**Background**

A dealer in copying equipment supplies studios, churches and archives that issue recordings in runs of several hundred discs. Someone now has to stand beside the writers and change discs by hand. The dealer wants a stand-alone CD/DVD duplicator with an automatic loader, for a table in an office. It will install and repair the machines itself.

**Goals**

- Ten writers work at once, from images stored in the machine, without a computer.
- It takes 600 blank discs in three input stacks, has a separate output, and finishes the batch unattended. Faulty copies are kept apart.
- The disc in any writer is changed within 30 s.
- A power cut drops neither a disc nor any part of the loader.
- The input stacks can be converted later to 80 mm discs.
- The dealer can change a failed writer with hand tools, without resetting the loader.

**Constraints**

- Size at most 520 mm wide, 640 mm deep and 700 mm high, with everything that moves; mass at most 40 kg without discs.
- Supply 230 V, 300 W. Room at 10 to 35 °C; cooling air may warm by 15 K at the writers.
- Operators reach in while it runs, so no driven part may push with more than 50 N.
- Discs are 120 mm across and nominally 1.2 mm thick (1.1 to 1.5 mm), with a 15 mm hole, and weigh 16 g.
- Writers are half-height 5.25 inch units to SFF-8551, 146 mm wide and 41.3 mm high. Their trays bring the disc's centre 65 mm in front of the bezel.
- Volume is 200 machines a year. The maker is a small sheet-metal and machining shop. It has no moulds or press tools for this product, and two people assemble it by hand.

---

## What one disc change asks for

The longest change empties the lowest writer, drops the copy at the output, fetches the last blank from the farthest stack and returns. That is about 2.8 m of lift and 460° of swing. At 250 mm/s and 120°/s it takes 11.2 + 3.8 s. The tray adds 2.6 s, and ramps and gripping bring it to about 20 s.

The payload is only 16 g, but the stock weighs 600 × 16 g = 9.6 kg. The stock should therefore stand still.

## Five stations on one circle

| Choice | Taken | Alternative, and why it loses |
|---|---|---|
| Layout | Fixed stacks round a swinging arm | In a straight row, four stacks of 122 mm and a 170 mm tower need 658 mm; 520 is allowed |
| What turns | The arm, under 0.016 kg m² | Turning stacks: 9.6 kg × 0.139² = 0.19 kg m², and an arm is still needed |
| Writers | One tower of ten, 424 mm of bays | Two towers of five take 340 mm of width and a second tray station |
| Lift | Toothed belt, 40 mm a turn: 375 rpm | A screw of 10 mm lead turns at 1,500 rpm, where a 12 V stepper has little torque left |
| Grip | Sprung finger in the disc's hole | A suction cup loses the disc when its pump stops |

The swing radius is 139 mm. Stacks 52° apart have centres 121.9 mm apart, so neighbouring discs clear by 1.9 mm and neighbouring stacks share their inner rods. Ten rods fence three input stacks, and an eleventh is the output spindle. The arm is 32 mm wide and goes down between inner rods with 20 mm free on each side.

A stack of 200 discs is 240 mm high, or 300 mm if they are 1.5 mm thick; the rods are straight for 294 mm above its floor. When the output holds 200 copies, the first input stack is empty and takes the next 200. Rejects drop on the deck before the tower, 23.5 mm under the lowest tray. Loose there, one could slide into the 2 mm gap under the lowest writer, so five standoffs pressed into the deck fence them. The fence is 124 mm across and 20 mm high, enough for about 17 discs.

## Swing

A stepper of 0.4 N m drives the column 6 to 1 by belt. Microstepping leaves 0.7 of its torque: 0.4 × 0.7 × 6 = 1.7 N m, rated at 1.6 peak and 1.3 at full speed. Taking 3 kg of column at 50 mm and 0.35 kg of arm at its tip gives 0.016 kg m². Reaching 120°/s in 0.1 s needs 0.33 N m.

Two 6006 bearings are chosen for their bore: the spindle inside them needs a 19 mm passage for the lift belt and cable. A blocked lift tilts the column with up to 30 N × 0.139 m = 4.2 N m, or 150 N on bearings 28 mm apart, which is little for their size. A channel under the deck carries the housing to two bulkheads, so loaded bins don't lean the column.

## Lift

The lift motor hangs under the spindle and turns with it, so its belt never twists. The carriage has four bronze bushes on two 10 mm shafts. With the arm's 3.4 N taken 60 mm ahead of them and the bushes 35 mm apart, friction is 2 × 0.15 × 3.4 × 60 / 35 = 1.7 N. Imbalance adds 0.5 N, and reaching full speed in 0.1 s adds 0.7 kg × 2.5 m/s² = 1.8 N. That makes 4 N, against 15 N available at full speed.

A steel counterweight of about 0.31 kg hangs on the belt's other run. With a disc held, the remaining 0.5 N is less than the bush friction, so the arm needs no brake.

## Picking one disc, without force

The acetal nose is 14.6 mm across and tapers to 8.3 mm at its tip, so it finds a hole some 3 mm off. A shoulder lands on the disc and sets the depth. A brass finger then bites about 0.85 mm below it, inside even a 1.1 mm disc. Its spring presses with about 2 N, and the solenoid only releases.

The picker rocks on a hinge 100 mm behind the nose and lands with about 2.5 N. After 1.1 mm a switch lets go, which leaves 2.4 mm. Stopping takes 0.7 kg × (0.25 m/s)² / (2 × 15 N) = 1.5 mm.

## Pieces, at 200 machines a year

Laser, brake, lathe and mill make nearly everything. The few shells and cable parts are printed.

| Pieces | Material | Process and what it asks |
|---|---|---|
| Pan, deck, hatch, fascia, tower skins | Steel DC01, 1 to 2 mm | Laser, brake, powder; open corners, pressed-in nuts |
| Bulkheads, column beam, cage, brackets, trough, floor lid | Galvanised DX51D, 1 to 2 mm | Laser, brake; no coating |
| Bin plates | Stainless 304, 2 mm | Laser; hardened studs, which clinch in stainless |
| Rods, posts, bearing housing, pulley hub | Aluminium 6061-T6 | Turned |
| Spindle; counterweight | Free-cutting steel | Turned; sawn and milled |
| Column end plates, carriage, arm root, idler fork | Aluminium 6061-T6 | Milled |
| Column tube | Aluminium 6063-T6, 96 × 2 mm | Sawn, slot milled |
| Arm frame, column cap, display plate | Aluminium 5052-H32 | Laser; the frame is folded |
| Nose, spindle foot; finger | Acetal; brass C260 | Milled, turned; laser |
| Bezel, keys, arm cover, cable drum and guide | PA12 | Powder printing |
| Springs | Stainless 304 wire | Coiled |

Writers, hard disk, copy controller, 550 W supply, display, fans, motors, belts, bearings, shafts, solenoid and sensors are bought.

## Cables across two moving axes

All stations lie within 231°, so the swing needs no slip ring. A twelve-core flat cable rolls on a radius of about 15 mm between a drum on the column and a fixed wall. The lift motor's four cores end there; a duct takes the other eight up the spindle, apart from the belt. The arm's five cores hang as a loop of 8.5 mm radius in a steel trough.

## Heat from ten writers

Ten writers at 19.4 W and the disk at 8.5 W make 202 W. Two 80 mm fans in the tower's back should draw about 16 l/s: 202 / (1.2 × 1005 × 0.016) = 10.5 K. The boards' 38 W can join through the deck vents, which makes 12.4 K.

## Assembly on the deck, repair from outside

Beam, column, arm, bins and cage are built on the deck while it is open from below. Slots under the cage set the trays on the swing circle. Boards and leads follow, and the deck then goes into the pan, lifted by two people at under 35 / 2 = 17.5 kg each. The supply slides in on its hatch, and the floor lid and tower skins close the machine.

To change a writer, the dealer empties the output, whose discs stand in the way, removes the tower's back and sides, unplugs it, takes out four screws and draws it forward. The cage stays set. The top writer also needs the hood off. The lowest needs the one above it out first, because the bin plates stand in its way.

## Check against the brief

- **Ten writers, stored images, no computer:** met; eleven SATA ports serve ten writers and a 1 TB disk.
- **600 discs, unattended:** capacity met for nominal discs, 240 mm on 294 mm of straight rod, but missed at 1.5 mm: 3 × 196 = 588 fit, so the rods must grow by at least 6 mm; the unattended run is to be tested, above all the free drop onto the output spindle. The separate output holds only 200 copies, and the rest go into emptied input stacks. Rejects are limited to about 17 by their fence, or 14 at 1.5 mm. Once one lands with its top 20 mm or more above the deck, the controller pauses the batch. Even with 1.5 mm discs the pile then stays under 20 + 1.5 = 21.5 mm, and the tray passes at 23.5 mm. Such a batch doesn't finish unattended. Question to the buyer: are 17 rejects, 3% of a full batch, and 200 copies in the separate output enough?
- **Change within 30 s:** about 20 s calculated; to be tested.
- **Power cut:** the grip is sprung and the lift balanced; to be tested.
- **80 mm discs:** met. Each stack has four more studs, and the upper plate braces the rods there in 10.3 mm holes like the others; holes of 17 mm would leave their 10 mm feet 3.5 mm of play all round. The arm goes down between the inner rods with 8 mm free on the closer side. Three stacks need 3 × 4 = 12 rods and ten are there, so the conversion set includes two. Rejects of 80 mm lie loose in their fence, so the pause can come sooner.
- **Writer change:** met, with the extra work at top and bottom; a new writer can shift by 0.2 mm in its 3.4 mm screw holes, and the nose finds a hole some 3 mm off.
- **Size:** met, 463 × 568 × 632 mm over screw heads; 520 × 640 × 700 mm is allowed.
- **Mass:** estimated at 30 to 35 kg; to be weighed.
- **230 V, 300 W:** 202 W for writers and disk, 8 W for the copy controller and 30 W for the robot make 240 W, or 282 W at an assumed 85% efficiency; to be tested.
- **15 K:** 10.5 to 12.4 K estimated; to be tested, with the room at 10 and at 35 °C.
- **50 N:** the lift gives 30 N at most and the swing 1.6 / 0.048 = 33 N at the column's surface. Impact is to be tested.

Four weak spots stay open. Steps are counted from a home switch without an encoder, so a blocked arm must home again; the controller must check its count there at every change. The disc sensor can't tell one disc from two stuck together; a thickness check must be added, such as the height at which a held disc lands on the tray. A held disc passes the tower by only 2.6 mm at one end of the swing; the swing must end 1° earlier, at the tray station, which leaves 5 mm. The column beam is an open channel and relies on the deck against sideways tilt, which must be worked out for a blocked lift's 4.2 N m.

design.py (build123d, millimetres) builds the pieces and their assembly, and ends with product, the parts list, where each made piece names the folder of its shop programs. Its other words: bodies: what moves as one, the first standing still; joins: how the copies of a body hold; joints: a tree, each at 0 in the pose drawn; holds_by: the pair that keeps a setting, or hand, or load; stops: copies that meet at the end of a range; loops: pins that close a linkage; couples: gears, screws, belts and cables; followers: pushed along until they touch; springs: their two ends; cables: drawn only; order: each copy with the way it comes from, and how far; show: about six seconds of the product at work; along: threaded on before the wire is fixed; carries: the load of its use; yearly: how many are made in a year; spec: the ratings, loads, sizes and flows of such a product; drives: what moves each axis; tools: tool points with their payload. Part 1 of 4:

FILE: design.py
"""Disc duplicator with a swing-and-lift autoloader: ten writers, three input bins and an output spindle."""
import math

from build123d import *


UP, DOWN, EAST, WEST, NORTH, SOUTH = (0, 0, 1), (0, 0, -1), (1, 0, 0), (-1, 0, 0), (0, 1, 0), (0, -1, 0)
LOW = (Align.CENTER, Align.CENTER, Align.MIN)
CUT = Mode.SUBTRACT


def polar(radius, azimuth, about=(0, 0)):
    return about[0] + radius * math.cos(math.radians(azimuth)), about[1] + radius * math.sin(math.radians(azimuth))


def grid(us, vs):
    return [(u, v) for u in us for v in vs]


def pair(half, middle=0):
    return middle - half, middle + half


# Screws: ISO 273 clearance holes, heads, and the holes for self-clinching hardware
CLEAR = {2.5: 2.9, 3: 3.4, 3.5: 4, 4: 4.5, 5: 5.5}
PITCH = {2.5: 0.45, 3: 0.5, 3.5: 0.794, 4: 0.7, 5: 0.8}
BUTTON_HEAD = {2.5: (4.7, 1.4, 1.5), 3: (5.7, 1.65, 2), 3.5: (6.6, 2, 2), 4: (7.6, 2.2, 2.5), 5: (9.5, 2.75, 3)}
SUNK_HEAD = {3: 6.72, 4: 8.96}
CLINCH_HOLE = {3: 4.2, 4: 5.4}
STANDOFF_D, LEAD_IN, PIN_PRESS = 4.2, 0.4, 0.02

# Base; x and y count from the column's axis
LEFT, RIGHT, FRONT, BACK = -224, 236, -236, 330
MIDDLE = (LEFT + RIGHT) / 2
FOOT_H = 8
PAN_T, DECK_T, TOWER_T, DECK_Z = 1.5, 2, 1, 101
FLOOR, RIM = FOOT_H + PAN_T, DECK_Z - DECK_T
CREASE, SLOPE = 74, 32
SLOPE_TOP = FRONT + (RIM - CREASE) / math.tan(math.radians(SLOPE))
DECK_FRONT, SEAM_Y, SEAM_X, SEAM = -193, 198, -52, 0.5
WALL_Y, RETURN, LIP_Z = BACK - DECK_T, 18, 83
SIDE_SCREWS = grid((LEFT + 10, RIGHT - 10), (-102, 24)) + [(RIGHT - 10, 167)]
FRONT_SCREWS = grid(pair(163, MIDDLE), [-181])
FASCIA_SCREWS = grid((*pair(200, MIDDLE), MIDDLE), [FRONT + 13])
LIP_SCREWS, HATCH_SCREWS, APRON_END = grid((-200, -80), [89]), grid((-38, 215), [89]) + grid((-38, 145), [22]), 155
FEET = grid(pair(190, MIDDLE), (-195, 285))
BULKHEAD_Y, BULKHEAD_X, FAN_WAY = (-120, 180), (-200, 203), 175
BULKHEAD_FEET = grid((*pair(160), 0), [-8])
BULKHEAD_SCREWS = [(x, at_y + way * y) for at_y, way in zip(BULKHEAD_Y, (-1, 1)) for x, y in BULKHEAD_FEET]
BULKHEAD_TOPS = grid((-30, 196), [10])
WINDOWS, WINDOW_SIZE, WINDOW_R, WINDOW_Z = (-130, 0, 120), (90, 54), 10, 52
BEAM_T, BEAM_HALF, BEAM_LOW, BEAM_END, BEAM_SCREWS = 2, 50, 71, 71, grid(pair(61), [86])
SERVICE_AT, SERVICE_SIZE, LID_SIZE, LID_Z = (-8, 30), (404, 240), (416, 266), FOOT_H - PAN_T
LID_SCREWS = grid((SERVICE_AT[0], *pair(187, SERVICE_AT[0])), pair(126.5, SERVICE_AT[1]))
SEAM_SCREWS = [(x, BULKHEAD_Y[1] + y) for x, y in BULKHEAD_TOPS]
FAN_Y, FAN_Z, FAN_PITCH, FAN_HOLES, FAN_T = 198, 54, 105, 71.5, 25
FANS = pair(FAN_PITCH / 2, FAN_Y)
FAN_SCREWS = grid((FAN_Y, *pair(FAN_PITCH, FAN_Y)), [FAN_Z])
FAN_STUDS = [p for y in FANS for p in grid(pair(FAN_HOLES / 2, y), pair(FAN_HOLES / 2, FAN_Z))]
FAN_X = RIGHT - 2 * PAN_T
GRILLE_RINGS, GRILLE_SLOT, GRILLE_SPOKE = (18, 26.25, 34.5), 5, 6
PSU_X, PSU_Z = 55, FLOOR + 1
PSU_SCREWS, PSU_WAY = [(PSU_X + 69, PSU_Z + 16), (PSU_X - 45, PSU_Z + 6), *grid(pair(69, PSU_X), [PSU_Z + 80])], pair(77, PSU_X)  # ATX face, which looks toward +y
EARTH = (212, 60)
BOARD_T, BOARD_DROP = 1.6, 10
BOARD_Z = DECK_Z - BOARD_DROP  # both boards hang under the deck, plugs toward the floor lid
ROBOT_AT, ROBOT_SIZE, ROBOT_HOLES = (125, 105), (110, 80), grid(pair(50), pair(35))
ROBOT_PLUGS = {"power": (33, 31), "serial": (-28, 32), "bin": (-8, 32), "arm": (-48, 0), "base fans": (50.5, -3), "tower fans": (50.5, -12),
               "swing motor": (30, -32), "lift motor": (-2, -32), "swing switch": (-21, -32), "lift switch": (-35, -32)}
COPY_AT, COPY_SIZE, COPY_HOLES = (-146, -10), (110, 150), grid(pair(50), pair(70))
STANDOFFS = [(o[0] + x, o[1] + y) for o, spots in ((ROBOT_AT, ROBOT_HOLES), (COPY_AT, COPY_HOLES)) for x, y in spots]
LABEL_AT, LABEL_SIZE = (-155, -28), (92, 61)

# Control panel; x along the fascia, y up its slope from the middle line
PANEL = Plane((0, FRONT, CREASE), EAST, (0, -math.sin(math.radians(SLOPE)), math.cos(math.radians(SLOPE)))).location * Pos(0, 25, 0)
BUTTON_X, BUTTON_D = -201, 19
BEZEL_X, BEZEL_SIZE, BEZEL_T = 144.5, (143, 41), 3.5
INLAY_X, INLAY_H, INLAY_T = (76, 178), 33, 0.5
LCD_X, LCD_VIEW, LCD_DROP = 135, (59, 17), 10
LCD_HOLES = grid(pair(37.5, LCD_X), pair(15.5))  # 16 x 2 module
BEZEL_SCREWS = [(84, 0), (174, 0)]
KEY_X, KEY_D, KEY_DROP, SWITCH_H, KEY_GAP, SWITCH_STROKE = 195, 13.5, 10, 5, 0.2, 0.25
KEYS = grid(pair(9.25, KEY_X), pair(7.75))
KEY_FLANGE_D, KEY_FLANGE_GAP = KEY_D + 1.4, 0.5
KEY_BOARD_SIZE, KEY_HOLES = (38, 38), [(0, -15), (0, 15), (15.5, 0)]

# Stations on the swing circle
REACH, BIN_FIRST, BIN_STEP = 139, 255, 52
AZIMUTHS = [BIN_FIRST + k * BIN_STEP for k in range(4)]
BINS = [polar(REACH, a) for a in AZIMUTHS]
BIN_TURNS = [a + twist for a, twist in zip(AZIMUTHS, (-4.5, 4.5, -4.5, 4.5))]
ROD_D, ROD_FOOT_D, ROD_TOP, ROD_TIP, ROD_END_D, ROD_PLAY = 12, 10, 447, 15, 5, 0.3  # a rod pushed with 10 N at its tip bears on the upper plate
ROD_CIRCLE, SMALL_CIRCLE = (122 + ROD_D) / 2, (81 + ROD_D) / 2  # round the 120 and the 80 mm disc
HALF_STEP = math.radians(BIN_STEP / 2)
INNER_R = REACH * math.cos(HALF_STEP) - math.sqrt(ROD_CIRCLE ** 2 - (REACH * math.sin(HALF_STEP)) ** 2)
INNER_SPOTS = [polar(INNER_R, BIN_FIRST + (k - 0.5) * BIN_STEP) for k in range(5)]
OUTER_SPOTS = [polar(ROD_CIRCLE, a + side, c) for c, a in zip(BINS, BIN_TURNS) for side in (-45, 45)]
SMALL_SPOTS = [polar(SMALL_CIRCLE, a + side, c) for c, a in zip(BINS, BIN_TURNS) for side in (-135, -45, 45, 135)]
RODS = [BINS[0], *INNER_SPOTS[1:], *OUTER_SPOTS[2:]]
BIN_STUDS = [*RODS, INNER_SPOTS[0], *OUTER_SPOTS[:2], *SMALL_SPOTS]
PLATE_T, PLATE_MARGIN, PLATE_CORNER, PLATE_BORE = 2, 76, 40, 74
LOWER_Z, UPPER_Z, NOSE_HOLE = 104, 136, 40
POST_D, POST_H = 20, UPPER_Z - LOWER_Z - PLATE_T
POSTS = [polar(183, a + BIN_STEP / 2) for a in AZIMUTHS[:3]] + [polar(93, a) for a in AZIMUTHS[1:3]] + [polar(141, a) for a in (AZIMUTHS[0] - 24, AZIMUTHS[3] + 24)]
SOCKET_AT, SOCKET_LEAD, GROMMET_D = (-20, -200), (14, -160), 8

# Posts round the rejects, under the lowest tray and beside the arm's way down; no gap between them passes an 80 mm disc
FENCE, FENCE_L = [polar((124 + STANDOFF_D) / 2, a, (-REACH, 0)) for a in (-23, 57, 116, 175, 256)], 22

# Tower; its own x counts from its middle
TOWER_X, TOWER_W, TOWER_FRONT, TOWER_TOP, HOOD_Z = -REACH, 170, 65, 562, 482
HALF, TOWER_BACK = TOWER_W / 2, BACK - TOWER_T
DRIVE_W, DRIVE_H, DRIVE_L, DRIVE_PITCH, DRIVE_BEZEL = 146, 41.3, 165, 42.4, (148, 41.8, 5)  # SFF-8551
BAYS = [DECK_Z + 2.5 + k * DRIVE_PITCH for k in range(10)]
DRIVE_HOLES = grid([DRIVE_BEZEL[2] + y for y in (47.4, 126.6)], [10])
TRAY_W, TRAY_Z, TRAY_OUT, DISC_SEAT = 126, 22, 130, 27
BAY_HALF, HEADER_Z = DRIVE_BEZEL[0] / 2 + 0.3, BAYS[-1] + DRIVE_PITCH
CAGE_STUDS = grid([60], (90, 130, 255, 300))
TOWER_STUDS = [(TOWER_X + side * x, y) for side in (-1, 1) for x, y in CAGE_STUDS]
BACK_X, BACK_ZS = 64, (130, 295, 460, 500, 545)
SHELF_Z, SHELF_Y = HEADER_Z + 2.5, (85, 215)
SHELF_SCREWS = grid((100, 200), [SHELF_Z + 11])
DISK_Y, DISK_HOLES = 80, grid(pair(47.63), (61.3, 105.7))  # SFF-8301
OPENING, OPENING_D = (TOWER_X, 278), 64
SKIN_SCREWS, SKIN_POST_L = grid([80], (160, 450)), HALF - TOWER_T - DRIVE_W / 2
SKIN_FOOT, SKIN_FOOT_Y, SKIN_FOOT_SCREWS = 17, (228, 322), grid([TOWER_X + HALF + 10], (241, 310))
DRIVER_WAYS, DRIVER_WAY_D = [POSTS[0], *[(x, y) for x, y in TOWER_STUDS if y > BULKHEAD_Y[1]]], 12  # plugged holes in the floor

# Air enters by the left side, the deck and the hood, runs along and between the writers, and leaves by two fans in the back
SKIN_VENTS, SKIN_VENT = grid([122], range(126, 463, 12)), (60, 4)
DECK_VENTS, DECK_VENT = grid([TOWER_X + HALF - 6], (92, 126, 160)), (7, 30)
CAGE_VENTS, CAGE_VENT = grid((157, 280), BAYS[1::2]), (56, 66)
BACK_FANS, BACK_SLOT, BACK_SPOKE = grid([0], (220, 440)), 6.5, 3
BACK_STUDS = [p for x, z in BACK_FANS for p in grid(pair(FAN_HOLES / 2, x), pair(FAN_HOLES / 2, z))]

# Swing
POSE, SWING, STOP_PAST = 207, (179, 439), 5  # a held disc clears the tower by 2.6 at the first end; home is at the second
BORE, BEARING_D, BEARING_W, BEARING_ZS = 30, 55, 13, (69, 97)  # 6006
HOUSING_D, HOUSING_FLANGE, HOUSING_TOP = 64, (92, 8), BEARING_ZS[1] + BEARING_W
BOLT_R, BUFFER_D, STOP_PIN_D = 39.5, 10, 6
STOP_PIN = polar(BOLT_R, 180)
HOUSING_SCREWS = [polar(BOLT_R, sum(SWING) / 2 + 90 * k) for k in range(4)]
STOP_SHIFT = STOP_PAST + math.degrees(2 * math.asin((BUFFER_D + STOP_PIN_D) / 4 / BOLT_R))
BUFFERS = [polar(BOLT_R, SWING[0] + 180 - STOP_SHIFT), polar(BOLT_R, SWING[1] + 180 + STOP_SHIFT)]
SPINDLE_Z, SPINDLE_BORE, SPINDLE_FLANGE, SPINDLE_PILOT = 63, 19, (48, 5), 24
FLANGE_SCREWS = [polar(19, 90 * k) for k in range(4)]
HUB_SCREWS = [polar(12.25, 45 + 90 * k) for k in range(4)]
BELT_PITCH, BELT_W, BELT_T, TEETH = 2, 6, 0.7, (20, 120)  # GT2
SMALL_R, LARGE_R = (round(n * BELT_PITCH / math.tau - 0.254, 2) for n in TEETH)
GROOVE_D, GROOVE_SINK, GROOVE_MOUTH = 1.15, 0.2, 1.5
RING_BORE, RING_W, RING_PRESS = 44, 7, 0.05
PULLEY_Z, PULLEY_H, BELT_Z, MOTOR_X = 57.5, 10.5, 63, 100
NEMA, NEMA_HOLES, NEMA_PILOT, NEMA_SHAFT, NEMA_THREAD = 42.3, grid(pair(15.5), pair(15.5)), 22, 5, 4.5
HAT_T, HAT_Z, HAT_HALF, HAT_X = 2, 52, 29, pair(26, MOTOR_X)
HAT_STUDS, HAT_SLIDE = grid(pair(16, MOTOR_X), pair(41)), 4
BRACKET_T, LIFT_MOTOR_Y, LIFT_MOTOR_Z, FLAG_R, FLAG_W = 1.5, 19, 33, 71, 14
FLAG_Z = PULLEY_Z - BRACKET_T / 2
SENSOR_T, SENSOR_HOLES = 6, grid((6, 14), [10.5])
SWITCH_X, SWITCH_Y = BEAM_HALF - BEAM_T, -49.5
SWITCH_SCREWS = [(SWITCH_Y - y, FLAG_Z + z) for y, z in SENSOR_HOLES]
FLAG_AZIMUTH = round(math.degrees(math.atan2(SWITCH_Y - 2.5, SWITCH_X - SENSOR_T / 2))) - SWING[1]

# The swing's flat cable stands on edge, and rolls between a drum on the column and a wall on the beam
DRUM_R, WALL_R, WALL_T, WALL_ZS, LEDGE = 33, 63, 2.5, (23, 44), (3.5, 2)
DRUM_ARC, WALL_ARC, DRUM_TIE, WALL_TIE, BEND_AT = (147, 393), (126, 290), 165, 160, 190
DRUM_SCREWS, DRUM_FOOT = [polar(28, a) for a in (200, 340)], 3
DUCT_Y, DUCT_T, DUCT_Z = -5.3, 0.9, 47
LEG_T, LEG_W, LEG_SCREWS = 4, 12, grid(pair(62), (77, 88))
FLAT_T, TIE_T, TIE_W = 0.9, 1, 2.5

# Column and lift; x points along the arm, heights are those with the arm at the top
COLUMN = Rot(0, 0, POSE)
TUBE_D, TUBE_WALL, TUBE_Z, COLUMN_TOP, CAP_T = 96, 2, DECK_Z + 2, 632, 3
SLOT_W, SLOT_R, SLOT_TOP, CAP_SCREWS = 60, 6, 617, grid([0], pair(16))
PLATE_D = TUBE_D - 2 * TUBE_WALL - 0.2
FOOT_Z, FOOT_T, HEAD_T, SEAT = 116, 7, 6, 2
HEAD_Z, SHAFT_Z = COLUMN_TOP - CAP_T - HEAD_T, FOOT_Z + FOOT_T - SEAT
SHAFT_L, TUBE_SCREWS = HEAD_Z + SEAT - SHAFT_Z, (75, 160, 285)
TRAVEL, WASHER_T = 450, 2
CARRIAGE_W, CARRIAGE_H, CARRIAGE_Z = 22, 45, FOOT_Z + FOOT_T + WASHER_T + TRAVEL
SHAFT_D, BUSH_D, BUSH_L, SHAFTS = 10, 14, 10, grid([SMALL_R + CARRIAGE_W / 2], pair(21))
HEADROOM = HEAD_Z - WASHER_T - CARRIAGE_Z - CARRIAGE_H
WEIGHT_SIZE, WEIGHT_Z = (25, 45, 40), FOOT_Z + FOOT_T + WASHER_T
GUIDE_D, SLEEVE_D, GUIDES, MAST, TIES = 6, 9, grid([-21], pair(14)), (-29, -29), (150, 260, 370, 480, 590)
CLAMP_SIZE, CLAMP_Z, CLAMP_Y, RELIEF, RELIEF_R = (2, 24, 20), 12, 8, (4, 12, 22), 3.5
IDLER_Z, AXLE_D, FORK_SIZE, FORK_GAP, FORK_ROOF, FORK_SCREWS = 610, 5, (11, 21, 19), 9, 3, grid([0], pair(7.5))
HOME_X, HOME_Y, FLAG_T = 2, 18, 1
CARRIAGE_X, ROOT_SEAT = SMALL_R + CARRIAGE_W, 1

# The arm's flat cable hangs as a loop in a trough, tied to a tongue at each end
TROUGH_T, TROUGH_X, TROUGH_Y, TROUGH_SCREWS = 1, (-21, 4), (-25, -38), grid((-14, -4), [-32.5])
LOOP_X, LOOP_Y, LOOP_Z, TONGUE, TONGUE_ZS = (-19.5, -2.5), -33, 366, (7, 10), (392, 596)
BRACKET_SCREWS = grid([-20], (596, 605))
WAY_AZIMUTH, WAY_END, WAY_SIZE = 235, 38, (6, 3.5)

# Arm
ARM_X, ARM_END, ARM_W, ARM_LOW, ARM_TOP = 30, 154, 32, 582, 609
COVER_WALL, COVER_NOSE, COVER_EDGE = 1.7, 24, 5
COVER_SCREWS, HINGE = grid((62, 110), [0]), (39, 589)
FRAME_T, FRAME_W, FRAME_TOP, FRAME_END = 1.5, 28, 604.5, 138
WEB_Z, ROOT_X, ROOT_W, ROOT_PLAY = FRAME_TOP - FRAME_T, CARRIAGE_X - ROOT_SEAT, FRAME_W - 2 * FRAME_T - 0.2, 0.05
HEEL_X, HEEL_Z, ROOT_END, ROOT_LOW, ROOT_SHELF, ROOT_TOP = (47, 52.5), 560, 62, 576, 591, WEB_Z - 1
ROOT_BOLTS, ROOT_THREAD = grid(pair(6.5), [597.5]), 12
SPANNER_WAY_D = 13  # the heel is hollowed for a box spanner on the probe's lock nut
# The picker rocks on the hinge. It lands on a disc with 2.5 N; 1.1 further down it has let go of the probe, and it gives 3.5 in all.
FLOAT, REST_AT, REST_L, REST_HOLE, PROBE_AT, PROBE_RANGE = 2, (57, 6.3), 54, 3.6, (57, -6.3), (-2.3, 0.5)
REST_GAP = round((REST_AT[0] + 3.5 - HINGE[0]) * math.tan(math.radians(FLOAT)), 2)
LANDING_D, LANDING_WIRE, LANDING_FREE, LANDING_BORE, LANDING_DEPTH = 5, 0.6, 18.5, 5.5, 11
LANDING_Z, LANDING_L = ROOT_LOW - REST_GAP, LANDING_DEPTH + REST_GAP
NOSE_D, NOSE_TIP, DISC_Z = 14.6, 556, 562.5  # enters the 15 mm hole of a disc, which is 1.1 to 1.5 thick (ECMA-130)
SHOULDER_SIZE, SHOULDER_R, SHOULDER_T, PILOT_H, BARB_DROP = (24, 22), 10, 2, 1, 0.7  # the shoulder lands on the disc's clamping ring
NOSE_X, NOSE_W, NOSE_CHEEK, NOSE_BACK = 122, 22, 574, 138.5
NOSE_SCREWS = grid([130], pair(6.3))
PIVOT_X, PIVOT_Z, PIN_D, FINGER_T, FINGER_HALF, GRIP, BARB_R, BARB_LEAD = 134.5, 578, 2, 2, 3, 6, 8.4, 4
SOLENOID_X, SOLENOID_SIZE, SOLENOID_SCREWS = 72, (30, 14, 15), grid((80, 94), [0])
PLUNGER_Z, SPRING_X = WEB_Z - SOLENOID_SIZE[2] / 2, SOLENOID_X + SOLENOID_SIZE[0]
SPRING_D, SPRING_WIRE, SPRING_L, SPRING_FREE = 7.6, 0.5, 12, 19
STROKE = round((PLUNGER_Z - PIVOT_Z) * math.tan(math.radians(GRIP)), 1)
ARM_BOARD_X, ARM_BOARD_W, ARM_BOARD_HOLES, ARM_POST_L = (64.5, 128.5), 21, [(67.5, -5.5), (125.5, 6)], 22
ARM_BOARD_Z = FRAME_TOP - ARM_POST_L
DISC_SENSOR_X, CAPACITOR_AT, ARM_PLUGS = 114, (86, 5), {"arm": (75, 0), "solenoid": (97, -5), "probe": (97, 5)}
DISC_SENSOR_SIZE, DISC_SENSOR_LIFT = (10.2, 5.8, 7), 8  # TCRT5000L; its face is 3.4 over a held disc


def plane_x(x):
    return Plane.YZ.offset(x)


def plane_y(y):
    return Plane.XZ.offset(-y)


def plane_z(z):
    return Plane.XY.offset(z)


def at(x, y, z, way=UP):
    """The place of a copy whose z points that way."""
    return Plane((x, y, z), NORTH if way[0] else EAST, way).location


def block(xs, ys, zs, mode=Mode.ADD):
    with Locations((min(xs), min(ys), min(zs))):
        Box(*(max(s) - min(s) for s in (xs, ys, zs)), align=Align.MIN, mode=mode)


def rounds(plane, spots, d, length, mode=Mode.ADD):
    """Round bosses that rise from the plane, or sink behind it."""
    with Locations(*[plane.location * Pos(u, v, length / 2) for u, v in spots]):
        Cylinder(d / 2, abs(length), mode=mode)


def holes(plane, spots, d, depth=None):
    """Holes from the plane; without a depth they pierce a sheet that lies on either side of it."""
    rounds(plane if depth else plane.offset(-2.5), spots, d, depth or 5, CUT)


def seats(plane, spots, d, depth, through=False):
    """Holes behind the plane that take a fit, with a lead-in at each open end."""
    r = d / 2
    end = [(r, LEAD_IN - depth), (r + LEAD_IN, -depth)] if through else [(r, -depth)]
    with Locations(*[plane.location * Pos(u, v) for u, v in spots]):
        add(turned([(0, 0), (r + LEAD_IN, 0), (r, -LEAD_IN), *end, (0, -depth)]), mode=CUT)


def tapped(place, size, depth):
    """A blind thread behind the place, with its tap drill three pitches deeper."""
    core, end = (size - PITCH[size]) / 2, depth + 3 * PITCH[size]
    with Locations(place):
        add(turned([(0, 0), (size / 2, 0), (size / 2, -depth), (core, -depth), (core, -end), (0, -end - 0.6 * core)]), mode=CUT)


def sunk(plane, spots, size, depth):
    """Holes for ISO 10642 screws behind the plane."""
    with Locations(*[plane.location * Pos(u, v) for u, v in spots]):
        CounterSinkHole(CLEAR[size] / 2, SUNK_HEAD[size] / 2, depth, counter_sink_angle=90)


def turned(profile):
    with BuildPart() as part:
        with BuildSketch(Plane.XZ):
            Polygon(*profile, align=None)
        revolve(axis=Axis.Z)
    return part.part


def folded(line, t):
    """The section of a sheet that lies to the left of the line, with an inside radius of its thickness."""
    points = [Vector(*p) for p in line]
    left = [Vector(a.Y - b.Y, b.X - a.X).normalized() for a, b in zip(points, points[1:])]
    other = [p + (m + n) * (t / (1 + m.dot(n))) for p, m, n in zip(points, left[:1] + left, left + left[-1:])]
    with BuildSketch() as section:
        Polygon(*points, *other[::-1], align=None)
        for k in range(1, len(points) - 1):
            outer, inner = (points[k], other[k])[::1 if left[k - 1].cross(left[k]).Z > 0 else -1]
            fillet(section.vertices().sort_by_distance(outer)[0], 2 * t)
            fillet(section.vertices().sort_by_distance(inner)[0], t)
    return section.sketch


def fold(axis, line, t, span):
    """A folded strip that runs along the axis; the line is in the two other coordinates."""
    plane = {"x": plane_x(min(span)), "y": plane_y(max(span)), "z": plane_z(min(span))}[axis]
    extrude(plane * folded(line, t), amount=max(span) - min(span), dir=plane.z_dir)


def window(plane, spots, size, radius):
    with BuildSketch(plane) as sketch:
        with Locations(*spots):
            RectangleRounded(*size, radius)
    extrude(sketch.sketch, amount=2.5, both=True, mode=CUT)


def grilles(plane, spots, slot, spoke):
    """Rings on four spokes before a fan."""
    with BuildSketch(plane) as sketch:
        with Locations(*spots):
            for radius in GRILLE_RINGS[::-1]:
                Circle(radius + slot / 2)
                Circle(radius - slot / 2, mode=CUT)
            for angle in (45, -45):
                Rectangle(80, spoke, rotation=angle, mode=CUT)
    extrude(sketch.sketch, amount=2.5, both=True, mode=CUT)


def curved_wall(radii, azimuths, zs):
    with BuildSketch(Plane.XZ.rotated((0, 0, azimuths[0]))) as section:
        with Locations((radii[0], zs[0])):
            Rectangle(radii[1] - radii[0], zs[1] - zs[0], align=Align.MIN)
    revolve(section.sketch, Axis.Z, azimuths[1] - azimuths[0])


# ---------------------------------------------------------------- base

def make_pan():
    flat = (LEFT + 2 * PAN_T, RIGHT - 2 * PAN_T)
    with BuildPart() as part:
        fold("y", [(LEFT + RETURN, RIM), (LEFT, RIM), (LEFT, FOOT_H), (RIGHT, FOOT_H), (RIGHT, RIM), (RIGHT - RETURN, RIM)], PAN_T, (FRONT, WALL_Y - 2 * PAN_T))
        for xs in zip(flat, PSU_WAY):  # the supply slides out between the two halves of the rear wall
            fold("x", [(WALL_Y - 10, FOOT_H), (WALL_Y, FOOT_H), (WALL_Y, RIM - 2.3)], PAN_T, xs)
        for xs in ((LEFT, LEFT + PAN_T), (RIGHT - PAN_T, RIGHT)):
            block(xs, (WALL_Y - 10, WALL_Y), (FLOOR + 3, RIM - 4.5))
        block((LEFT, RIGHT), (FRONT, SLOPE_TOP + 1), (RIM - 2 * PAN_T, RIM), CUT)
        with BuildSketch(plane_x(LEFT)):
            Polygon((FRONT, CREASE), (SLOPE_TOP, RIM), (FRONT, RIM), align=None)
        extrude(amount=RIGHT - LEFT, mode=CUT)
        grilles(plane_x(RIGHT), grid(FANS, [FAN_Z]), GRILLE_SLOT, GRILLE_SPOKE)
        holes(plane_x(RIGHT), FAN_SCREWS, CLEAR[3])
        holes(plane_z(RIM), SIDE_SCREWS, CLINCH_HOLE[3])
        holes(plane_z(FLOOR), FASCIA_SCREWS, CLEAR[3])
        window(plane_z(FLOOR), BULKHEAD_SCREWS, (CLEAR[3], CLEAR[3] + 2), 1.6)  # the bulkheads come down with the deck
        holes(plane_z(FLOOR), FEET, CLINCH_HOLE[4])
        holes(plane_z(FLOOR), LID_SCREWS, CLINCH_HOLE[3])
        holes(plane_z(FLOOR), [EARTH], 4)
        holes(plane_y(WALL_Y), LIP_SCREWS + HATCH_SCREWS, CLINCH_HOLE[3])
        window(plane_z(FLOOR), [SERVICE_AT], SERVICE_SIZE, 4)
        holes(plane_z(FLOOR), DRIVER_WAYS, DRIVER_WAY_D)
    return part.part


def make_floor_lid():
    """A plain cover: it opens the way to motors, belts, plugs and the tower's nuts."""
    with BuildPart() as part:
        with BuildSketch():
            with Locations(SERVICE_AT):
                RectangleRounded(*LID_SIZE, 4)
        extrude(amount=PAN_T)
        holes(Plane.XY, LID_SCREWS, CLEAR[3])
    return part.part


def make_fascia():
    with BuildPart() as part:
        fold("x", [(DECK_FRONT + 22, RIM), (SLOPE_TOP, RIM), (FRONT, CREASE), (FRONT, FLOOR), (FRONT + 22, FLOOR)], PAN_T, (LEFT + PAN_T + 0.2, RIGHT - PAN_T - 0.2))
        top_bend = 2 * PAN_T * math.tan(math.radians(SLOPE / 2))
        for edge, way in ((LEFT, 1), (RIGHT, -1)):
            block((edge, edge + way * 3.5), (FRONT, FRONT + 22), (FLOOR, FLOOR + 2 * PAN_T), CUT)
            with Locations(Pos(edge, SLOPE_TOP, RIM) * Rot(SLOPE, 0, 0) * Pos(0, -top_bend, 0)):
                Box(2 * (RETURN + 2), 40, 40, align=(Align.CENTER, Align.MIN, Align.CENTER), mode=CUT)
        holes(plane_z(FLOOR), FASCIA_SCREWS, CLINCH_HOLE[3])
        holes(plane_z(RIM), FRONT_SCREWS, CLINCH_HOLE[3])
        window(plane_z(RIM), [(POSTS[0][0], POSTS[0][1] + 5)], (11, 21), 5)  # slides past a screw's head
        panel = Plane(PANEL)
        holes(panel, [(BUTTON_X, 0)], BUTTON_D + 0.2)
        holes(panel, BEZEL_SCREWS, CLINCH_HOLE[3])
        holes(panel, LCD_HOLES + [(KEY_X + x, y) for x, y in KEY_HOLES], STANDOFF_D)
        holes(panel, KEYS, 6)
        window(panel, [(LCD_X, 0)], (LCD_VIEW[0] + 3, LCD_VIEW[1] + 6), 1)
    return part.part


def lid(xs, front):
    """A strip of the deck that ends in a lip over the rear wall."""
    fold("x", [(BACK, LIP_Z), (BACK, DECK_Z), (front, DECK_Z)], DECK_T, xs)


def make_deck():
    with BuildPart() as part:
        block((LEFT, RIGHT), (DECK_FRONT, SEAM_Y), (RIM, DECK_Z))
        lid((LEFT, SEAM_X), SEAM_Y)
        top = plane_z(DECK_Z)
        holes(top, SIDE_SCREWS + FRONT_SCREWS + SEAM_SCREWS, CLEAR[3])
        holes(top, HAT_STUDS, 4)
        holes(top, STANDOFFS + FENCE, STANDOFF_D)
        window(top, DECK_VENTS, DECK_VENT, 3)
        holes(top, [(0, 0)], HOUSING_D + 0.4)
        holes(top, HOUSING_SCREWS, CLEAR[5])
        holes(top, BUFFERS, STOP_PIN_D + 0.6)
        holes(top, POSTS, 6.6)
        holes(top, [OPENING], OPENING_D)
        holes(top, [SOCKET_LEAD], GROMMET_D)
        window(top, TOWER_STUDS, (9, 5), 2.4)  # slots set the trays on the swing circle; the coat is masked round them
        holes(plane_y(BACK), LIP_SCREWS, CLEAR[3])
    return part.part


def make_hatch():
    with BuildPart() as part:
        lid((SEAM_X + SEAM, RIGHT), SEAM_Y + SEAM)
        block((SEAM_X + SEAM, APRON_END), (WALL_Y, BACK), (FOOT_H + 1, LIP_Z))  # the apron carries the supply
        holes(plane_y(BACK), HATCH_SCREWS, CLEAR[3])
        holes(plane_z(DECK_Z), SKIN_FOOT_SCREWS, CLINCH_HOLE[3])
        holes(plane_y(BACK), PSU_SCREWS, CLEAR[3.5])
        window(plane_y(BACK), [(PSU_X, PSU_Z + 42)], (126, 60), 4)
    return part.part


def make_bulkhead():
    with BuildPart() as part:
        fold("x", [(-17, FLOOR), (PAN_T, FLOOR), (PAN_T, RIM - PAN_T), (28, RIM - PAN_T)], PAN_T, BULKHEAD_X)
        holes(plane_z(FLOOR), BULKHEAD_FEET, CLINCH_HOLE[3])
        holes(plane_z(RIM), BULKHEAD_TOPS, CLINCH_HOLE[3])
        holes(plane_y(0), BEAM_SCREWS, CLEAR[4])
        window(plane_y(0), grid(WINDOWS, [WINDOW_Z]), WINDOW_SIZE, WINDOW_R)
        window(plane_z(FLOOR), [(-POSTS[-2][0], -17)], (14, 25), 6)  # way for a driver
        block((FAN_WAY, BULKHEAD_X[1]), (-17, 3 * PAN_T), (FLOOR, RIM), CUT)  # a fan comes off its studs here
    return part.part


def make_column_beam():
    """It leads the column's weight and tilt to the bulkheads, so that full bins don't lean it."""
    (front, rear), inner, bend = BULKHEAD_Y, BEAM_HALF - BEAM_T, 2 * BEAM_T
    with BuildPart() as part:
        fold("y", [(BEAM_HALF, BEAM_LOW), (BEAM_HALF, RIM), (0, RIM)], BEAM_T, (front + bend + 1, rear - bend - 1))
        for tab in ([(inner, front + 10), (inner, front), (BEAM_END, front)], [(BEAM_END, rear), (inner, rear), (inner, rear - 10)]):
            fold("z", tab, BEAM_T, (BEAM_LOW, RIM - bend - 2))
        mirror(about=Plane.YZ)
        for y in BULKHEAD_Y:
            holes(plane_y(y), BEAM_SCREWS, CLINCH_HOLE[4])
        block((inner, BEAM_HALF), pair(10, SWITCH_Y - 10), (FLAG_Z + 5, BEAM_LOW))  # a tab for the home switch
        holes(plane_x(BEAM_HALF), SWITCH_SCREWS, CLINCH_HOLE[3])
        holes(plane_x(-BEAM_HALF), LEG_SCREWS, CLINCH_HOLE[3])
        holes(plane_z(RIM), [(0, 0)], HOUSING_D + 0.4)
        holes(plane_z(RIM), HOUSING_SCREWS, CLEAR[5])
        holes(plane_z(RIM), BUFFERS, STOP_PIN_D + 0.6)
        holes(plane_z(RIM), POSTS[-1:], 10.5)
    return part.part


def make_fan_plate():
    with BuildPart() as part:
        with BuildSketch(plane_x(0)):
            with Locations((FAN_Y, FAN_Z)):
                RectangleRounded(2 * FAN_PITCH + 18, 84, 4)
            with Locations(*grid(FANS, [FAN_Z])):
                Circle(38, mode=CUT)
        extrude(amount=PAN_T)
        holes(plane_x(0), FAN_SCREWS, CLINCH_HOLE[3])
        holes(plane_x(0), FAN_STUDS, 4)
    return part.part


def inlay_outline(play):
    with BuildSketch() as sketch:
        end = INLAY_X[1] - INLAY_H / 2
        with Locations((INLAY_X[0] - play, 0)):
            Rectangle(end - INLAY_X[0] + play, INLAY_H + 2 * play, align=(Align.MIN, Align.CENTER))
        with Locations((end, 0)):
            Circle(INLAY_H / 2 + play)
    return sketch.sketch


def make_bezel():
    with BuildPart() as part:
        with BuildSketch():
            with Locations((BEZEL_X, 0)):
                RectangleRounded(*BEZEL_SIZE, 1)
        extrude(amount=BEZEL_T)
        chamfer(part.edges().group_by(Axis.Z)[-1], 0.5)
        extrude(plane_z(BEZEL_T) * inlay_outline(0.2), amount=-INLAY_T, mode=CUT)
        window(plane_z(1), [(LCD_X, 0)], (LCD_VIEW[0] + 2, LCD_VIEW[1] + 4), 1)
        sunk(plane_z(BEZEL_T - INLAY_T), BEZEL_SCREWS, 3, BEZEL_T)
        holes(plane_z(0), KEYS, KEY_D + 0.5, BEZEL_T)
        window(plane_z(0), [(KEY_X, 0)], (33.4, 34), 6)  # room for the keys' flanges
        holes(plane_z(0), KEYS, KEY_FLANGE_D + 2 * KEY_FLANGE_GAP, 2.5)
    return part.part


def make_display_plate():
    with BuildPart() as part:
        extrude(inlay_outline(0), amount=INLAY_T)
        window(plane_z(0), [(LCD_X, 0)], LCD_VIEW, 0.5)
    return part.part


def make_key():
    """It floats: lying on its switch, its flange is 0.9 over the fascia and 0.7 under the bezel."""
    r, stem, (low, high), top = KEY_D / 2, SWITCH_H - KEY_DROP + KEY_GAP, (1.1, 2), BEZEL_T + 1
    with BuildPart() as part:
        add(turned([(0, stem), (2.5, stem), (2.5, low), (KEY_FLANGE_D / 2, low), (KEY_FLANGE_D / 2, high), (r, high), (r, top - 0.6), (r - 0.6, top), (r - 2, top), (r - 2.8, top - 0.8), (0, top - 0.8)]))
    return part.part


def bare_board(middle, size, spots, hole):
    with BuildPart() as part:
        with BuildSketch():
            with Locations(middle):
                Rectangle(*size)
            with Locations(*spots):
                Circle(hole / 2, mode=CUT)
        extrude(amount=BOARD_T)
    return part.part


def make_key_board():
    return bare_board((0, 0), KEY_BOARD_SIZE, KEY_HOLES, 2.7)


def make_robot_board():
    return bare_board((0, 0), ROBOT_SIZE, ROBOT_HOLES, 3.2)


def make_arm_board():
    """Its parts face down, so its own y runs against the arm's."""
    with BuildPart() as part:
        add(bare_board((sum(ARM_BOARD_X) / 2, 0), (ARM_BOARD_X[1] - ARM_BOARD_X[0], ARM_BOARD_W), [(x, -y) for x, y in ARM_BOARD_HOLES], 2.7))
        holes(Plane.XY, grid([DISC_SENSOR_X], pair(1.9)), 2.5)  # for the pegs of the sensor's spacer
    return part.part


# ---------------------------------------------------------------- bins

def bin_outline():
    ends = [polar(PLATE_MARGIN, AZIMUTHS[0] + BIN_STEP / 2, BINS[0]), polar(PLATE_MARGIN, AZIMUTHS[3] - BIN_STEP / 2, BINS[3])]
    corners = [polar(REACH + PLATE_MARGIN / math.cos(HALF_STEP), a) for a in AZIMUTHS[1:3]]
    with BuildSketch() as sketch:
        Polygon((0, 0), BINS[0], ends[0], *corners, ends[1], BINS[3], align=None)
        fillet([sketch.vertices().sort_by_distance((*c, 0))[0] for c in corners], PLATE_CORNER)
        with Locations(BINS[0], BINS[3]):
            Circle(PLATE_MARGIN)
        Circle(PLATE_BORE, mode=CUT)
        fillet([v for v in sketch.vertices() if abs(math.hypot(v.X, v.Y) - PLATE_BORE) < 0.01 and v.X < 20], 15)
    return sketch.sketch


def make_lower_bin_plate():
    with BuildPart() as part:
        extrude(bin_outline(), amount=PLATE_T)
        holes(Plane.XY, BIN_STUDS, 5)
        holes(Plane.XY, POSTS, CLEAR[5])
        holes(Plane.XY, BINS[1:], NOSE_HOLE)
        holes(Plane.XY, [SOCKET_LEAD], GROMMET_D)
    return part.part


def make_upper_bin_plate():
    """Fast on the posts, it braces each rod 31 over its foot."""
    with BuildPart() as part:
        extrude(bin_outline(), amount=PLATE_T)
        holes(Plane.XY, INNER_SPOTS + OUTER_SPOTS + SMALL_SPOTS, ROD_FOOT_D + ROD_PLAY)
        holes(Plane.XY, POSTS, 5)
        holes(Plane.XY, BINS, NOSE_HOLE)
    return part.part


ROD_L, ROD_SHOULDER, ROD_THREAD, POST_THREAD = ROD_TOP - LOWER_Z - PLATE_T, UPPER_Z - LOWER_Z + 0.3, 15, 12
ROD_FOOT = [(ROD_FOOT_D / 2 - 0.5, 0), (ROD_FOOT_D / 2, 0.5), (ROD_FOOT_D / 2, ROD_SHOULDER), (ROD_D / 2, ROD_SHOULDER)]
ROD_POINT = [(ROD_D / 2, ROD_L - ROD_TIP), (ROD_END_D / 2, ROD_L - 1), (ROD_END_D / 2 - 1, ROD_L)]
HUB_D, HUB_H, HUB_BORE = NOSE_HOLE - 0.2, UPPER_Z - LOWER_Z, ROD_FOOT_D + 0.1


def make_bin_rod():
    with BuildPart() as part:
        add(turned([(0, 0), *ROD_FOOT, *ROD_POINT, (0, ROD_L)]))
        tapped(at(0, 0, 0, DOWN), 5, ROD_THREAD)
    return part.part


def make_bin_post():
    with BuildPart() as part:
        Cylinder(POST_D / 2, POST_H, align=LOW)
        chamfer(part.edges().filter_by(GeomType.CIRCLE), 0.5)
        Hole((5 - PITCH[5]) / 2)
        holes(Plane.XY, [(0, 0)], 5, POST_THREAD)
        holes(plane_z(POST_H), [(0, 0)], 5, -POST_THREAD)
    return part.part


def make_spindle_foot():
    with BuildPart() as part:
        Cylinder(HUB_D / 2, HUB_H, align=LOW)
        chamfer(part.edges().filter_by(GeomType.CIRCLE), 0.5)
        Hole(HUB_BORE / 2)
    return part.part


# ---------------------------------------------------------------- tower

def for_side(part, side):
    """Pieces are drawn for the tower's right; the left one is its mirror."""
    return part if side > 0 else mirror(part, Plane.YZ)


def cage(side):
    web, front, rear = DRIVE_W / 2, TOWER_FRONT + DRIVE_BEZEL[2] + 1, TOWER_BACK - TOWER_T
    low, bend = DECK_Z, 2 * TOWER_T
    with BuildPart() as part:
        fold("z", [(HALF - TOWER_T - 0.2, front), (web, front), (web, rear - TOWER_T), (web - 18, rear - TOWER_T)][::-1], TOWER_T, (low + bend, TOWER_TOP - TOWER_T - 2))
        block((web, web + TOWER_T), (front + 10, rear - 10), (low + 10, TOWER_TOP - TOWER_T))
        fold("y", [(web - 23, low), (web + TOWER_T, low), (web + TOWER_T, low + 10)], TOWER_T, (front + 5, rear - 8))
        holes(plane_x(web), [(TOWER_FRONT + y, bay + z) for bay in BAYS for y, z in DRIVE_HOLES] + SHELF_SCREWS, CLEAR[3])
        holes(plane_x(web), SKIN_SCREWS, STANDOFF_D)
        window(plane_x(web), CAGE_VENTS, CAGE_VENT, 6)
        holes(plane_z(low), CAGE_STUDS, 4)
        holes(plane_y(rear), grid([BACK_X], BACK_ZS), CLINCH_HOLE[3])
    return for_side(part.part, side)


def make_cage_left():
    return cage(-1)


def make_cage_right():
    return cage(1)


def tower_side(side):
    """A cover only: it comes off from outside and bares the writers' screws, while the cage stays set."""
    with BuildPart() as part:
        fold("z", [(BAY_HALF, TOWER_FRONT), (HALF, TOWER_FRONT), (HALF, TOWER_BACK), (BACK_X - 8, TOWER_BACK)], TOWER_T, (DECK_Z + SEAM, HOOD_Z - SEAM))
        holes(plane_x(HALF), SKIN_SCREWS, CLEAR[3])
        holes(plane_y(TOWER_BACK), grid([BACK_X], BACK_ZS[:3]), CLEAR[3])
        if side < 0:
            window(plane_x(HALF), SKIN_VENTS, SKIN_VENT, 1.9)
        else:
            block((HALF - TOWER_T, HALF), (SKIN_FOOT_Y[0] - 1.5, SKIN_FOOT_Y[1] + 1.5), (DECK_Z, DECK_Z + 4), CUT)
            fold("y", [(HALF - TOWER_T, DECK_Z + 10), (HALF - TOWER_T, DECK_Z), (HALF + SKIN_FOOT, DECK_Z)], TOWER_T, SKIN_FOOT_Y)
            window(plane_z(DECK_Z), [(x - TOWER_X, y) for x, y in SKIN_FOOT_SCREWS], (CLEAR[3] + 4, CLEAR[3]), 1.6)
    return for_side(part.part, side)


def make_tower_left():
    return tower_side(-1)


def make_tower_right():
    return tower_side(1)


def make_tower_hood():
    bend = 2 * TOWER_T
    with BuildPart() as part:
        fold("y", [(HALF, HOOD_Z), (HALF, TOWER_TOP), (0, TOWER_TOP)], TOWER_T, (TOWER_FRONT + bend, TOWER_BACK - bend))
        fold("z", [(BAY_HALF, TOWER_FRONT), (HALF, TOWER_FRONT), (HALF, TOWER_FRONT + 10)], TOWER_T, (HOOD_Z, HEADER_Z))
        fold("z", [(HALF, TOWER_BACK - 10), (HALF, TOWER_BACK), (BACK_X - 8, TOWER_BACK)], TOWER_T, (HOOD_Z, TOWER_TOP - 2 * bend))
        fold("x", [(TOWER_FRONT + 10, TOWER_TOP), (TOWER_FRONT, TOWER_TOP), (TOWER_FRONT, HEADER_Z + SEAM)], TOWER_T, (0, HALF - bend))
        block((0, HALF), (TOWER_FRONT, TOWER_FRONT + TOWER_T), (HEADER_Z + SEAM, TOWER_TOP - bend - 1))
        holes(plane_y(TOWER_BACK), grid([BACK_X], BACK_ZS[3:]), CLEAR[3])
        mirror(about=Plane.YZ)
        window(plane_y(TOWER_FRONT), grid([0], (HEADER_Z + 5, HEADER_Z + 11)), (140, 2.5), 1.2)
    return part.part


def make_tower_back():
    with BuildPart() as part:
        with BuildSketch(plane_y(0)):
            with Locations((0, (DECK_Z + 0.5 + TOWER_TOP) / 2)):
                RectangleRounded(TOWER_W - 2, TOWER_TOP - DECK_Z - 0.5, 2)
        extrude(amount=TOWER_T)
        holes(plane_y(0), grid(pair(BACK_X), BACK_ZS), CLEAR[3])
        holes(plane_y(0), BACK_STUDS, 4)
        grilles(plane_y(0), BACK_FANS, BACK_SLOT, BACK_SPOKE)
    return part.part


def make_disk_shelf():
    half = DRIVE_W / 2
    with BuildPart() as part:
        fold("y", [(-half, SHELF_Z + 19), (-half, SHELF_Z), (half, SHELF_Z), (half, SHELF_Z + 19)], TOWER_T, SHELF_Y)
        holes(plane_z(SHELF_Z), [(x, DISK_Y + y) for x, y in DISK_HOLES], CLEAR[3.5])
        for x in pair(half):
            holes(plane_x(x), SHELF_SCREWS, CLINCH_HOLE[3])
    return part.part


# ---------------------------------------------------------------- swing

HOUSING_H, FLANGE_TOP = HOUSING_TOP - BEARING_ZS[0], RIM - BEAM_T - BEARING_ZS[0]
SPINDLE_NECK, SPINDLE_TOP = HOUSING_TOP - SPINDLE_Z, FOOT_Z - SPINDLE_Z
SEAT_D, SHOULDER_D, TIGHT_D, SLIP_D, COLLAR_D = BEARING_D - 0.015, 50, BORE + 0.015, BORE - 0.03, 36  # the lower inner ring slides under its preload


def housing_outside():
    r, flange, under = HOUSING_D / 2, HOUSING_FLANGE[0] / 2, FLANGE_TOP - HOUSING_FLANGE[1]
    return [(r - 0.5, 0), (r, 0.5), (r, under), (flange, under), (flange, FLANGE_TOP), (r, FLANGE_TOP), (r, HOUSING_H - 1), (r - 1, HOUSING_H)]


def housing_inside():
    seat, shoulder, upper = SEAT_D / 2, SHOULDER_D / 2, HOUSING_H - BEARING_W
    return [(seat + 0.5, HOUSING_H), (seat, HOUSING_H - 0.5), (seat, upper), (shoulder, upper), (shoulder, BEARING_W), (seat, BEARING_W), (seat, 0.5), (seat + 0.5, 0)]


def make_bearing_housing():
    with BuildPart() as part:
        add(turned(housing_outside() + housing_inside()))
        holes(plane_z(FLANGE_TOP), HOUSING_SCREWS, 5, -HOUSING_FLANGE[1])
        seats(plane_z(FLANGE_TOP), BUFFERS, STOP_PIN_D - PIN_PRESS, HOUSING_FLANGE[1])
    return part.part


def spindle_outside():
    slip, tight, collar, flange, pilot = SLIP_D / 2, TIGHT_D / 2, COLLAR_D / 2, SPINDLE_FLANGE[0] / 2, SPINDLE_PILOT / 2 - 0.02
    seat, under = SPINDLE_NECK - BEARING_W, SPINDLE_TOP - SPINDLE_FLANGE[1]
    return [(slip - 0.5, 0), (slip, 0.5), (slip, seat - 1), (tight, seat), (tight, SPINDLE_NECK), (collar, SPINDLE_NECK), (collar, under), (flange, under),
            (flange, SPINDLE_TOP), (pilot, SPINDLE_TOP), (pilot, SPINDLE_TOP + 3.5), (pilot - 0.5, SPINDLE_TOP + 4)]


def make_spindle():
    with BuildPart() as part:
        add(turned([(SPINDLE_BORE / 2, 0), *spindle_outside(), (SPINDLE_BORE / 2, SPINDLE_TOP + 4)]))
        holes(plane_z(SPINDLE_TOP), FLANGE_SCREWS, 4, SPINDLE_NECK - SPINDLE_TOP)
        for x, y in HUB_SCREWS:
            tapped(at(x, y, 0, DOWN), 3, 6)
    return part.part


RING_Z, WEB_T = BELT_Z - RING_W / 2, SPINDLE_Z - PULLEY_Z


def hub_outside():
    seat, low, high = (RING_BORE + RING_PRESS) / 2, RING_Z - PULLEY_Z, RING_Z + RING_W - PULLEY_Z
    return [(24, 0), (24, low), (seat, low), (seat, high), (seat - 0.5, high + 1), (20, high + 1), (20, PULLEY_H)]


def hub_inside():
    seat = BORE / 2 + 0.01
    return [(seat + 0.5, PULLEY_H), (seat, PULLEY_H - 0.5), (seat, WEB_T), (SPINDLE_BORE / 2, WEB_T), (SPINDLE_BORE / 2, 0)]


def make_pulley_hub():
    with BuildPart() as part:
        add(turned(hub_outside() + hub_inside()))
        holes(Plane.XY, HUB_SCREWS, CLEAR[3], WEB_T)
    return part.part


def make_swing_motor_bracket():
    with BuildPart() as part:
        fold("x", [(0, HAT_Z), (HAT_HALF, HAT_Z), (HAT_HALF, RIM - HAT_T), (HAT_HALF + 20, RIM - HAT_T)], HAT_T, HAT_X)
        mirror(about=Plane.XZ)
        window(plane_z(RIM), HAT_STUDS, (CLEAR[4] + HAT_SLIDE, CLEAR[4]), 2.2)  # slots tension the belt, from the floor's opening
        holes(plane_z(HAT_Z), [(MOTOR_X, 0)], NEMA_PILOT + 0.4)
        holes(plane_z(HAT_Z), [(MOTOR_X + x, y) for x, y in NEMA_HOLES], CLEAR[3])
    return part.part

def make_lift_motor_bracket():
    top, half = PULLEY_Z - BRACKET_T, 22
    with BuildPart() as part:
        fold("x", [(LIFT_MOTOR_Y, LIFT_MOTOR_Z - 21.5), (LIFT_MOTOR_Y, PULLEY_Z), (-half, PULLEY_Z)], BRACKET_T, pair(half))
        block(pair(DRUM_R), (-half, DRUM_SCREWS[0][1] + 7), (top, PULLEY_Z))
        with BuildSketch(plane_z(top)):
            with Locations(Rot(0, 0, FLAG_AZIMUTH)):
                Rectangle(FLAG_R, FLAG_W, align=(Align.MIN, Align.CENTER))
        extrude(amount=BRACKET_T)
        holes(plane_z(top), [(0, 0)], SPINDLE_BORE)
        holes(plane_z(top), HUB_SCREWS, 3.2)
        holes(plane_z(top), DRUM_SCREWS, CLINCH_HOLE[3])
        window(plane_y(LIFT_MOTOR_Y), [(0, LIFT_MOTOR_Z)], (NEMA_PILOT + 0.4, NEMA_PILOT + 2.4), NEMA_PILOT / 2)
        window(plane_y(LIFT_MOTOR_Y), [(x, LIFT_MOTOR_Z + z) for x, z in NEMA_HOLES], (CLEAR[3], CLEAR[3] + 2), 1.6)  # slots tension the belt
    return part.part


def make_cable_drum():
    """The flat cable winds on it; its duct leads the cores up the spindle, apart from the lift belt."""
    (low, high), top, duct = WALL_ZS, PULLEY_Z - BRACKET_T, SPINDLE_BORE / 2 - 0.3
    with BuildPart() as part:
        curved_wall((DRUM_R - WALL_T, DRUM_R), DRUM_ARC, WALL_ZS)
        curved_wall((DRUM_R, DRUM_R + LEDGE[0]), (DRUM_TIE + 10, DRUM_ARC[1]), (low, low + LEDGE[1]))
        rounds(plane_z(top), DRUM_SCREWS, 9.5, high - 6 - top)
        holes(plane_z(low), DRUM_SCREWS, 6.2, top - DRUM_FOOT - low)
        holes(plane_z(top), DRUM_SCREWS, CLEAR[3], -DRUM_FOOT)
        block(pair(1.5), (0.5 - DRUM_R, WALL_T - DRUM_R + 4), (high - 6, DUCT_Z))
        block(pair(1.5), (0.5 - DRUM_R, DUCT_T / 2 - duct), (DUCT_Z, top - DRUM_FOOT))
        for wall, mode in ((0, Mode.ADD), (DUCT_T, CUT)):
            with BuildSketch(plane_z(DUCT_Z)):
                Circle(duct - wall)
                with Locations((0, DUCT_Y - wall)):
                    Rectangle(SPINDLE_BORE, SPINDLE_BORE, align=(Align.CENTER, Align.MIN), mode=CUT)
            extrude(amount=FOOT_Z + 4 - DUCT_Z, mode=mode)
    return part.part


def make_cable_guide():
    """The flat cable lies against it, outside the lift motor's sweep."""
    (low, high), face, (y, top) = WALL_ZS, -BEAM_HALF - LEG_T, LEG_SCREWS[-1]
    with BuildPart() as part:
        for side in (-1, 1):
            block((face, -BEAM_HALF), pair(LEG_W / 2, side * y), (high, top + 6))
            block((face, face + 10), (side * 34, side * (y + LEG_W / 2)), (high - 6, high))
        holes(plane_z(low), [(0, 0)], 2 * WALL_R + WALL_T, high - low)
        curved_wall((WALL_R, WALL_R + WALL_T), WALL_ARC, WALL_ZS)
        curved_wall((WALL_R - LEDGE[0], WALL_R), (WALL_TIE + 10, WALL_ARC[1]), (low, low + LEDGE[1]))
        holes(plane_x(face), LEG_SCREWS, CLEAR[3], LEG_T)
    return part.part


# ---------------------------------------------------------------- column and lift

SHAFT_SEATS = ((SHAFTS, SHAFT_D, 4), ([*GUIDES, MAST], GUIDE_D, 3))


def end_plate(thickness, inward):
    """A disc with seats for the shafts and rods in its inner face, and their screws in the outer one."""
    disc = Cylinder(PLATE_D / 2, thickness, align=LOW)
    chamfer(disc.edges().filter_by(GeomType.CIRCLE), LEAD_IN)
    faces = {UP: thickness, DOWN: 0}
    for spots, d, size in SHAFT_SEATS:
        for x, y in spots:
            for way, z in faces.items():
                if way == inward:
                    seats(Plane(at(x, y, z, way)), [(0, 0)], d, SEAT)
                else:
                    sunk(Plane(at(x, y, z, way)), [(0, 0)], size, thickness)


def make_column_foot_plate():
    with BuildPart() as part:
        end_plate(FOOT_T, UP)
        seats(plane_z(FOOT_T), [(0, 0)], SPINDLE_PILOT, FOOT_T, through=True)
        seats(plane_z(FOOT_T), [STOP_PIN], STOP_PIN_D - PIN_PRESS, FOOT_T, through=True)
        sunk(plane_z(FOOT_T), FLANGE_SCREWS, 4, FOOT_T)
        sunk(Plane(at(0, 0, 0, DOWN)), [(x, -y) for x, y in TROUGH_SCREWS], 3, FOOT_T)
        with BuildSketch(plane_z(FOOT_T)):  # the cores pass under the counterweight
            SlotCenterPoint(polar(WAY_END / 2, WAY_AZIMUTH), polar(WAY_END, WAY_AZIMUTH), WAY_SIZE[0])
        extrude(amount=-WAY_SIZE[1], mode=CUT)
        for a in TUBE_SCREWS:
            tapped(Rot(0, 0, a) * at(PLATE_D / 2, 0, FOOT_T / 2, EAST), 3, 5)
    return part.part


HOME_SCREWS = [(HOME_X - x, HOME_Y + y) for x, y in SENSOR_HOLES]


def make_column_head_plate():
    with BuildPart() as part:
        end_plate(HEAD_T, DOWN)
        sunk(plane_z(HEAD_T), FORK_SCREWS + TROUGH_SCREWS, 3, HEAD_T)
        holes(Plane.XY, CAP_SCREWS + HOME_SCREWS, 3, HEAD_T)
    return part.part


TUBE_L = COLUMN_TOP - CAP_T - 0.4 - TUBE_Z


def make_column_tube():
    with BuildPart() as part:
        with BuildSketch():
            Circle(TUBE_D / 2)
            Circle(TUBE_D / 2 - TUBE_WALL, mode=CUT)
        extrude(amount=TUBE_L)
        with BuildSketch(plane_x(0)):
            RectangleRounded(SLOT_W, 2 * (SLOT_TOP - TUBE_Z), SLOT_R)
        extrude(amount=TUBE_D, mode=CUT)
        for a in TUBE_SCREWS:
            holes(Plane(Rot(0, 0, a) * at(TUBE_D / 2, 0, FOOT_Z + FOOT_T / 2 - TUBE_Z, EAST)), [(0, 0)], CLEAR[3])
    return part.part


def make_column_cap():
    with BuildPart() as part:
        Cylinder(TUBE_D / 2, CAP_T, align=LOW)
        sunk(plane_z(CAP_T), CAP_SCREWS, 3, CAP_T)
    return part.part


def belt_face(side, height):
    """The groove, clamp threads and room for the idler in the face that a run of the belt lies on."""
    face = side * SMALL_R
    block((face, face + side * BELT_T), pair(BELT_W / 2 + 1), (0, height), CUT)
    with BuildSketch(plane_x(face)) as room:
        with Locations((0, height)):
            RectangleRounded(RELIEF[1], 2 * (height - RELIEF[2]), RELIEF_R)
    extrude(plane_x(face) * room.sketch_local, amount=side * RELIEF[0], mode=CUT)
    for y in pair(CLAMP_Y):
        tapped(at(face, y, CLAMP_Z, (-side, 0, 0)), 3, 7)


def make_carriage():
    with BuildPart() as part:
        with BuildSketch():
            with Locations((SHAFTS[0][0], 0)):
                SlotCenterToCenter(2 * SHAFTS[1][1], CARRIAGE_W, rotation=90)
        extrude(amount=CARRIAGE_H)
        seats(plane_z(CARRIAGE_H), SHAFTS, BUSH_D, CARRIAGE_H, through=True)
        belt_face(1, CARRIAGE_H)
        block((ROOT_X, CARRIAGE_X), pair((ROOT_W + ROOT_PLAY) / 2), (0, CARRIAGE_H), CUT)  # this groove holds the arm square
        for y, z in ROOT_BOLTS:
            tapped(at(ROOT_X, y, z - CARRIAGE_Z, EAST), 4, ROOT_THREAD)
        holes(plane_x(CARRIAGE_X), [(y, z - CARRIAGE_Z) for y, z in BRACKET_SCREWS], 3, -5)
    return part.part


def make_counterweight():
    with BuildPart() as part:
        block((-SMALL_R, -SMALL_R - WEIGHT_SIZE[0]), pair(WEIGHT_SIZE[1] / 2), (0, WEIGHT_SIZE[2]))
        seats(plane_z(WEIGHT_SIZE[2]), GUIDES, SLEEVE_D, WEIGHT_SIZE[2], through=True)
        belt_face(-1, WEIGHT_SIZE[2])
    return part.part


def make_idler_fork():
    x, y, height = FORK_SIZE
    with BuildPart() as part:
        block(pair(x / 2), pair(y / 2), (0, -height))
        block(pair(x / 2), pair(FORK_GAP / 2), (-FORK_ROOF, -height), CUT)
        seats(plane_y(-y / 2), [(0, IDLER_Z - HEAD_Z)], AXLE_D - PIN_PRESS, y, through=True)
        for u, v in FORK_SCREWS:
            tapped(at(u, v, 0), 3, 5)
    return part.part
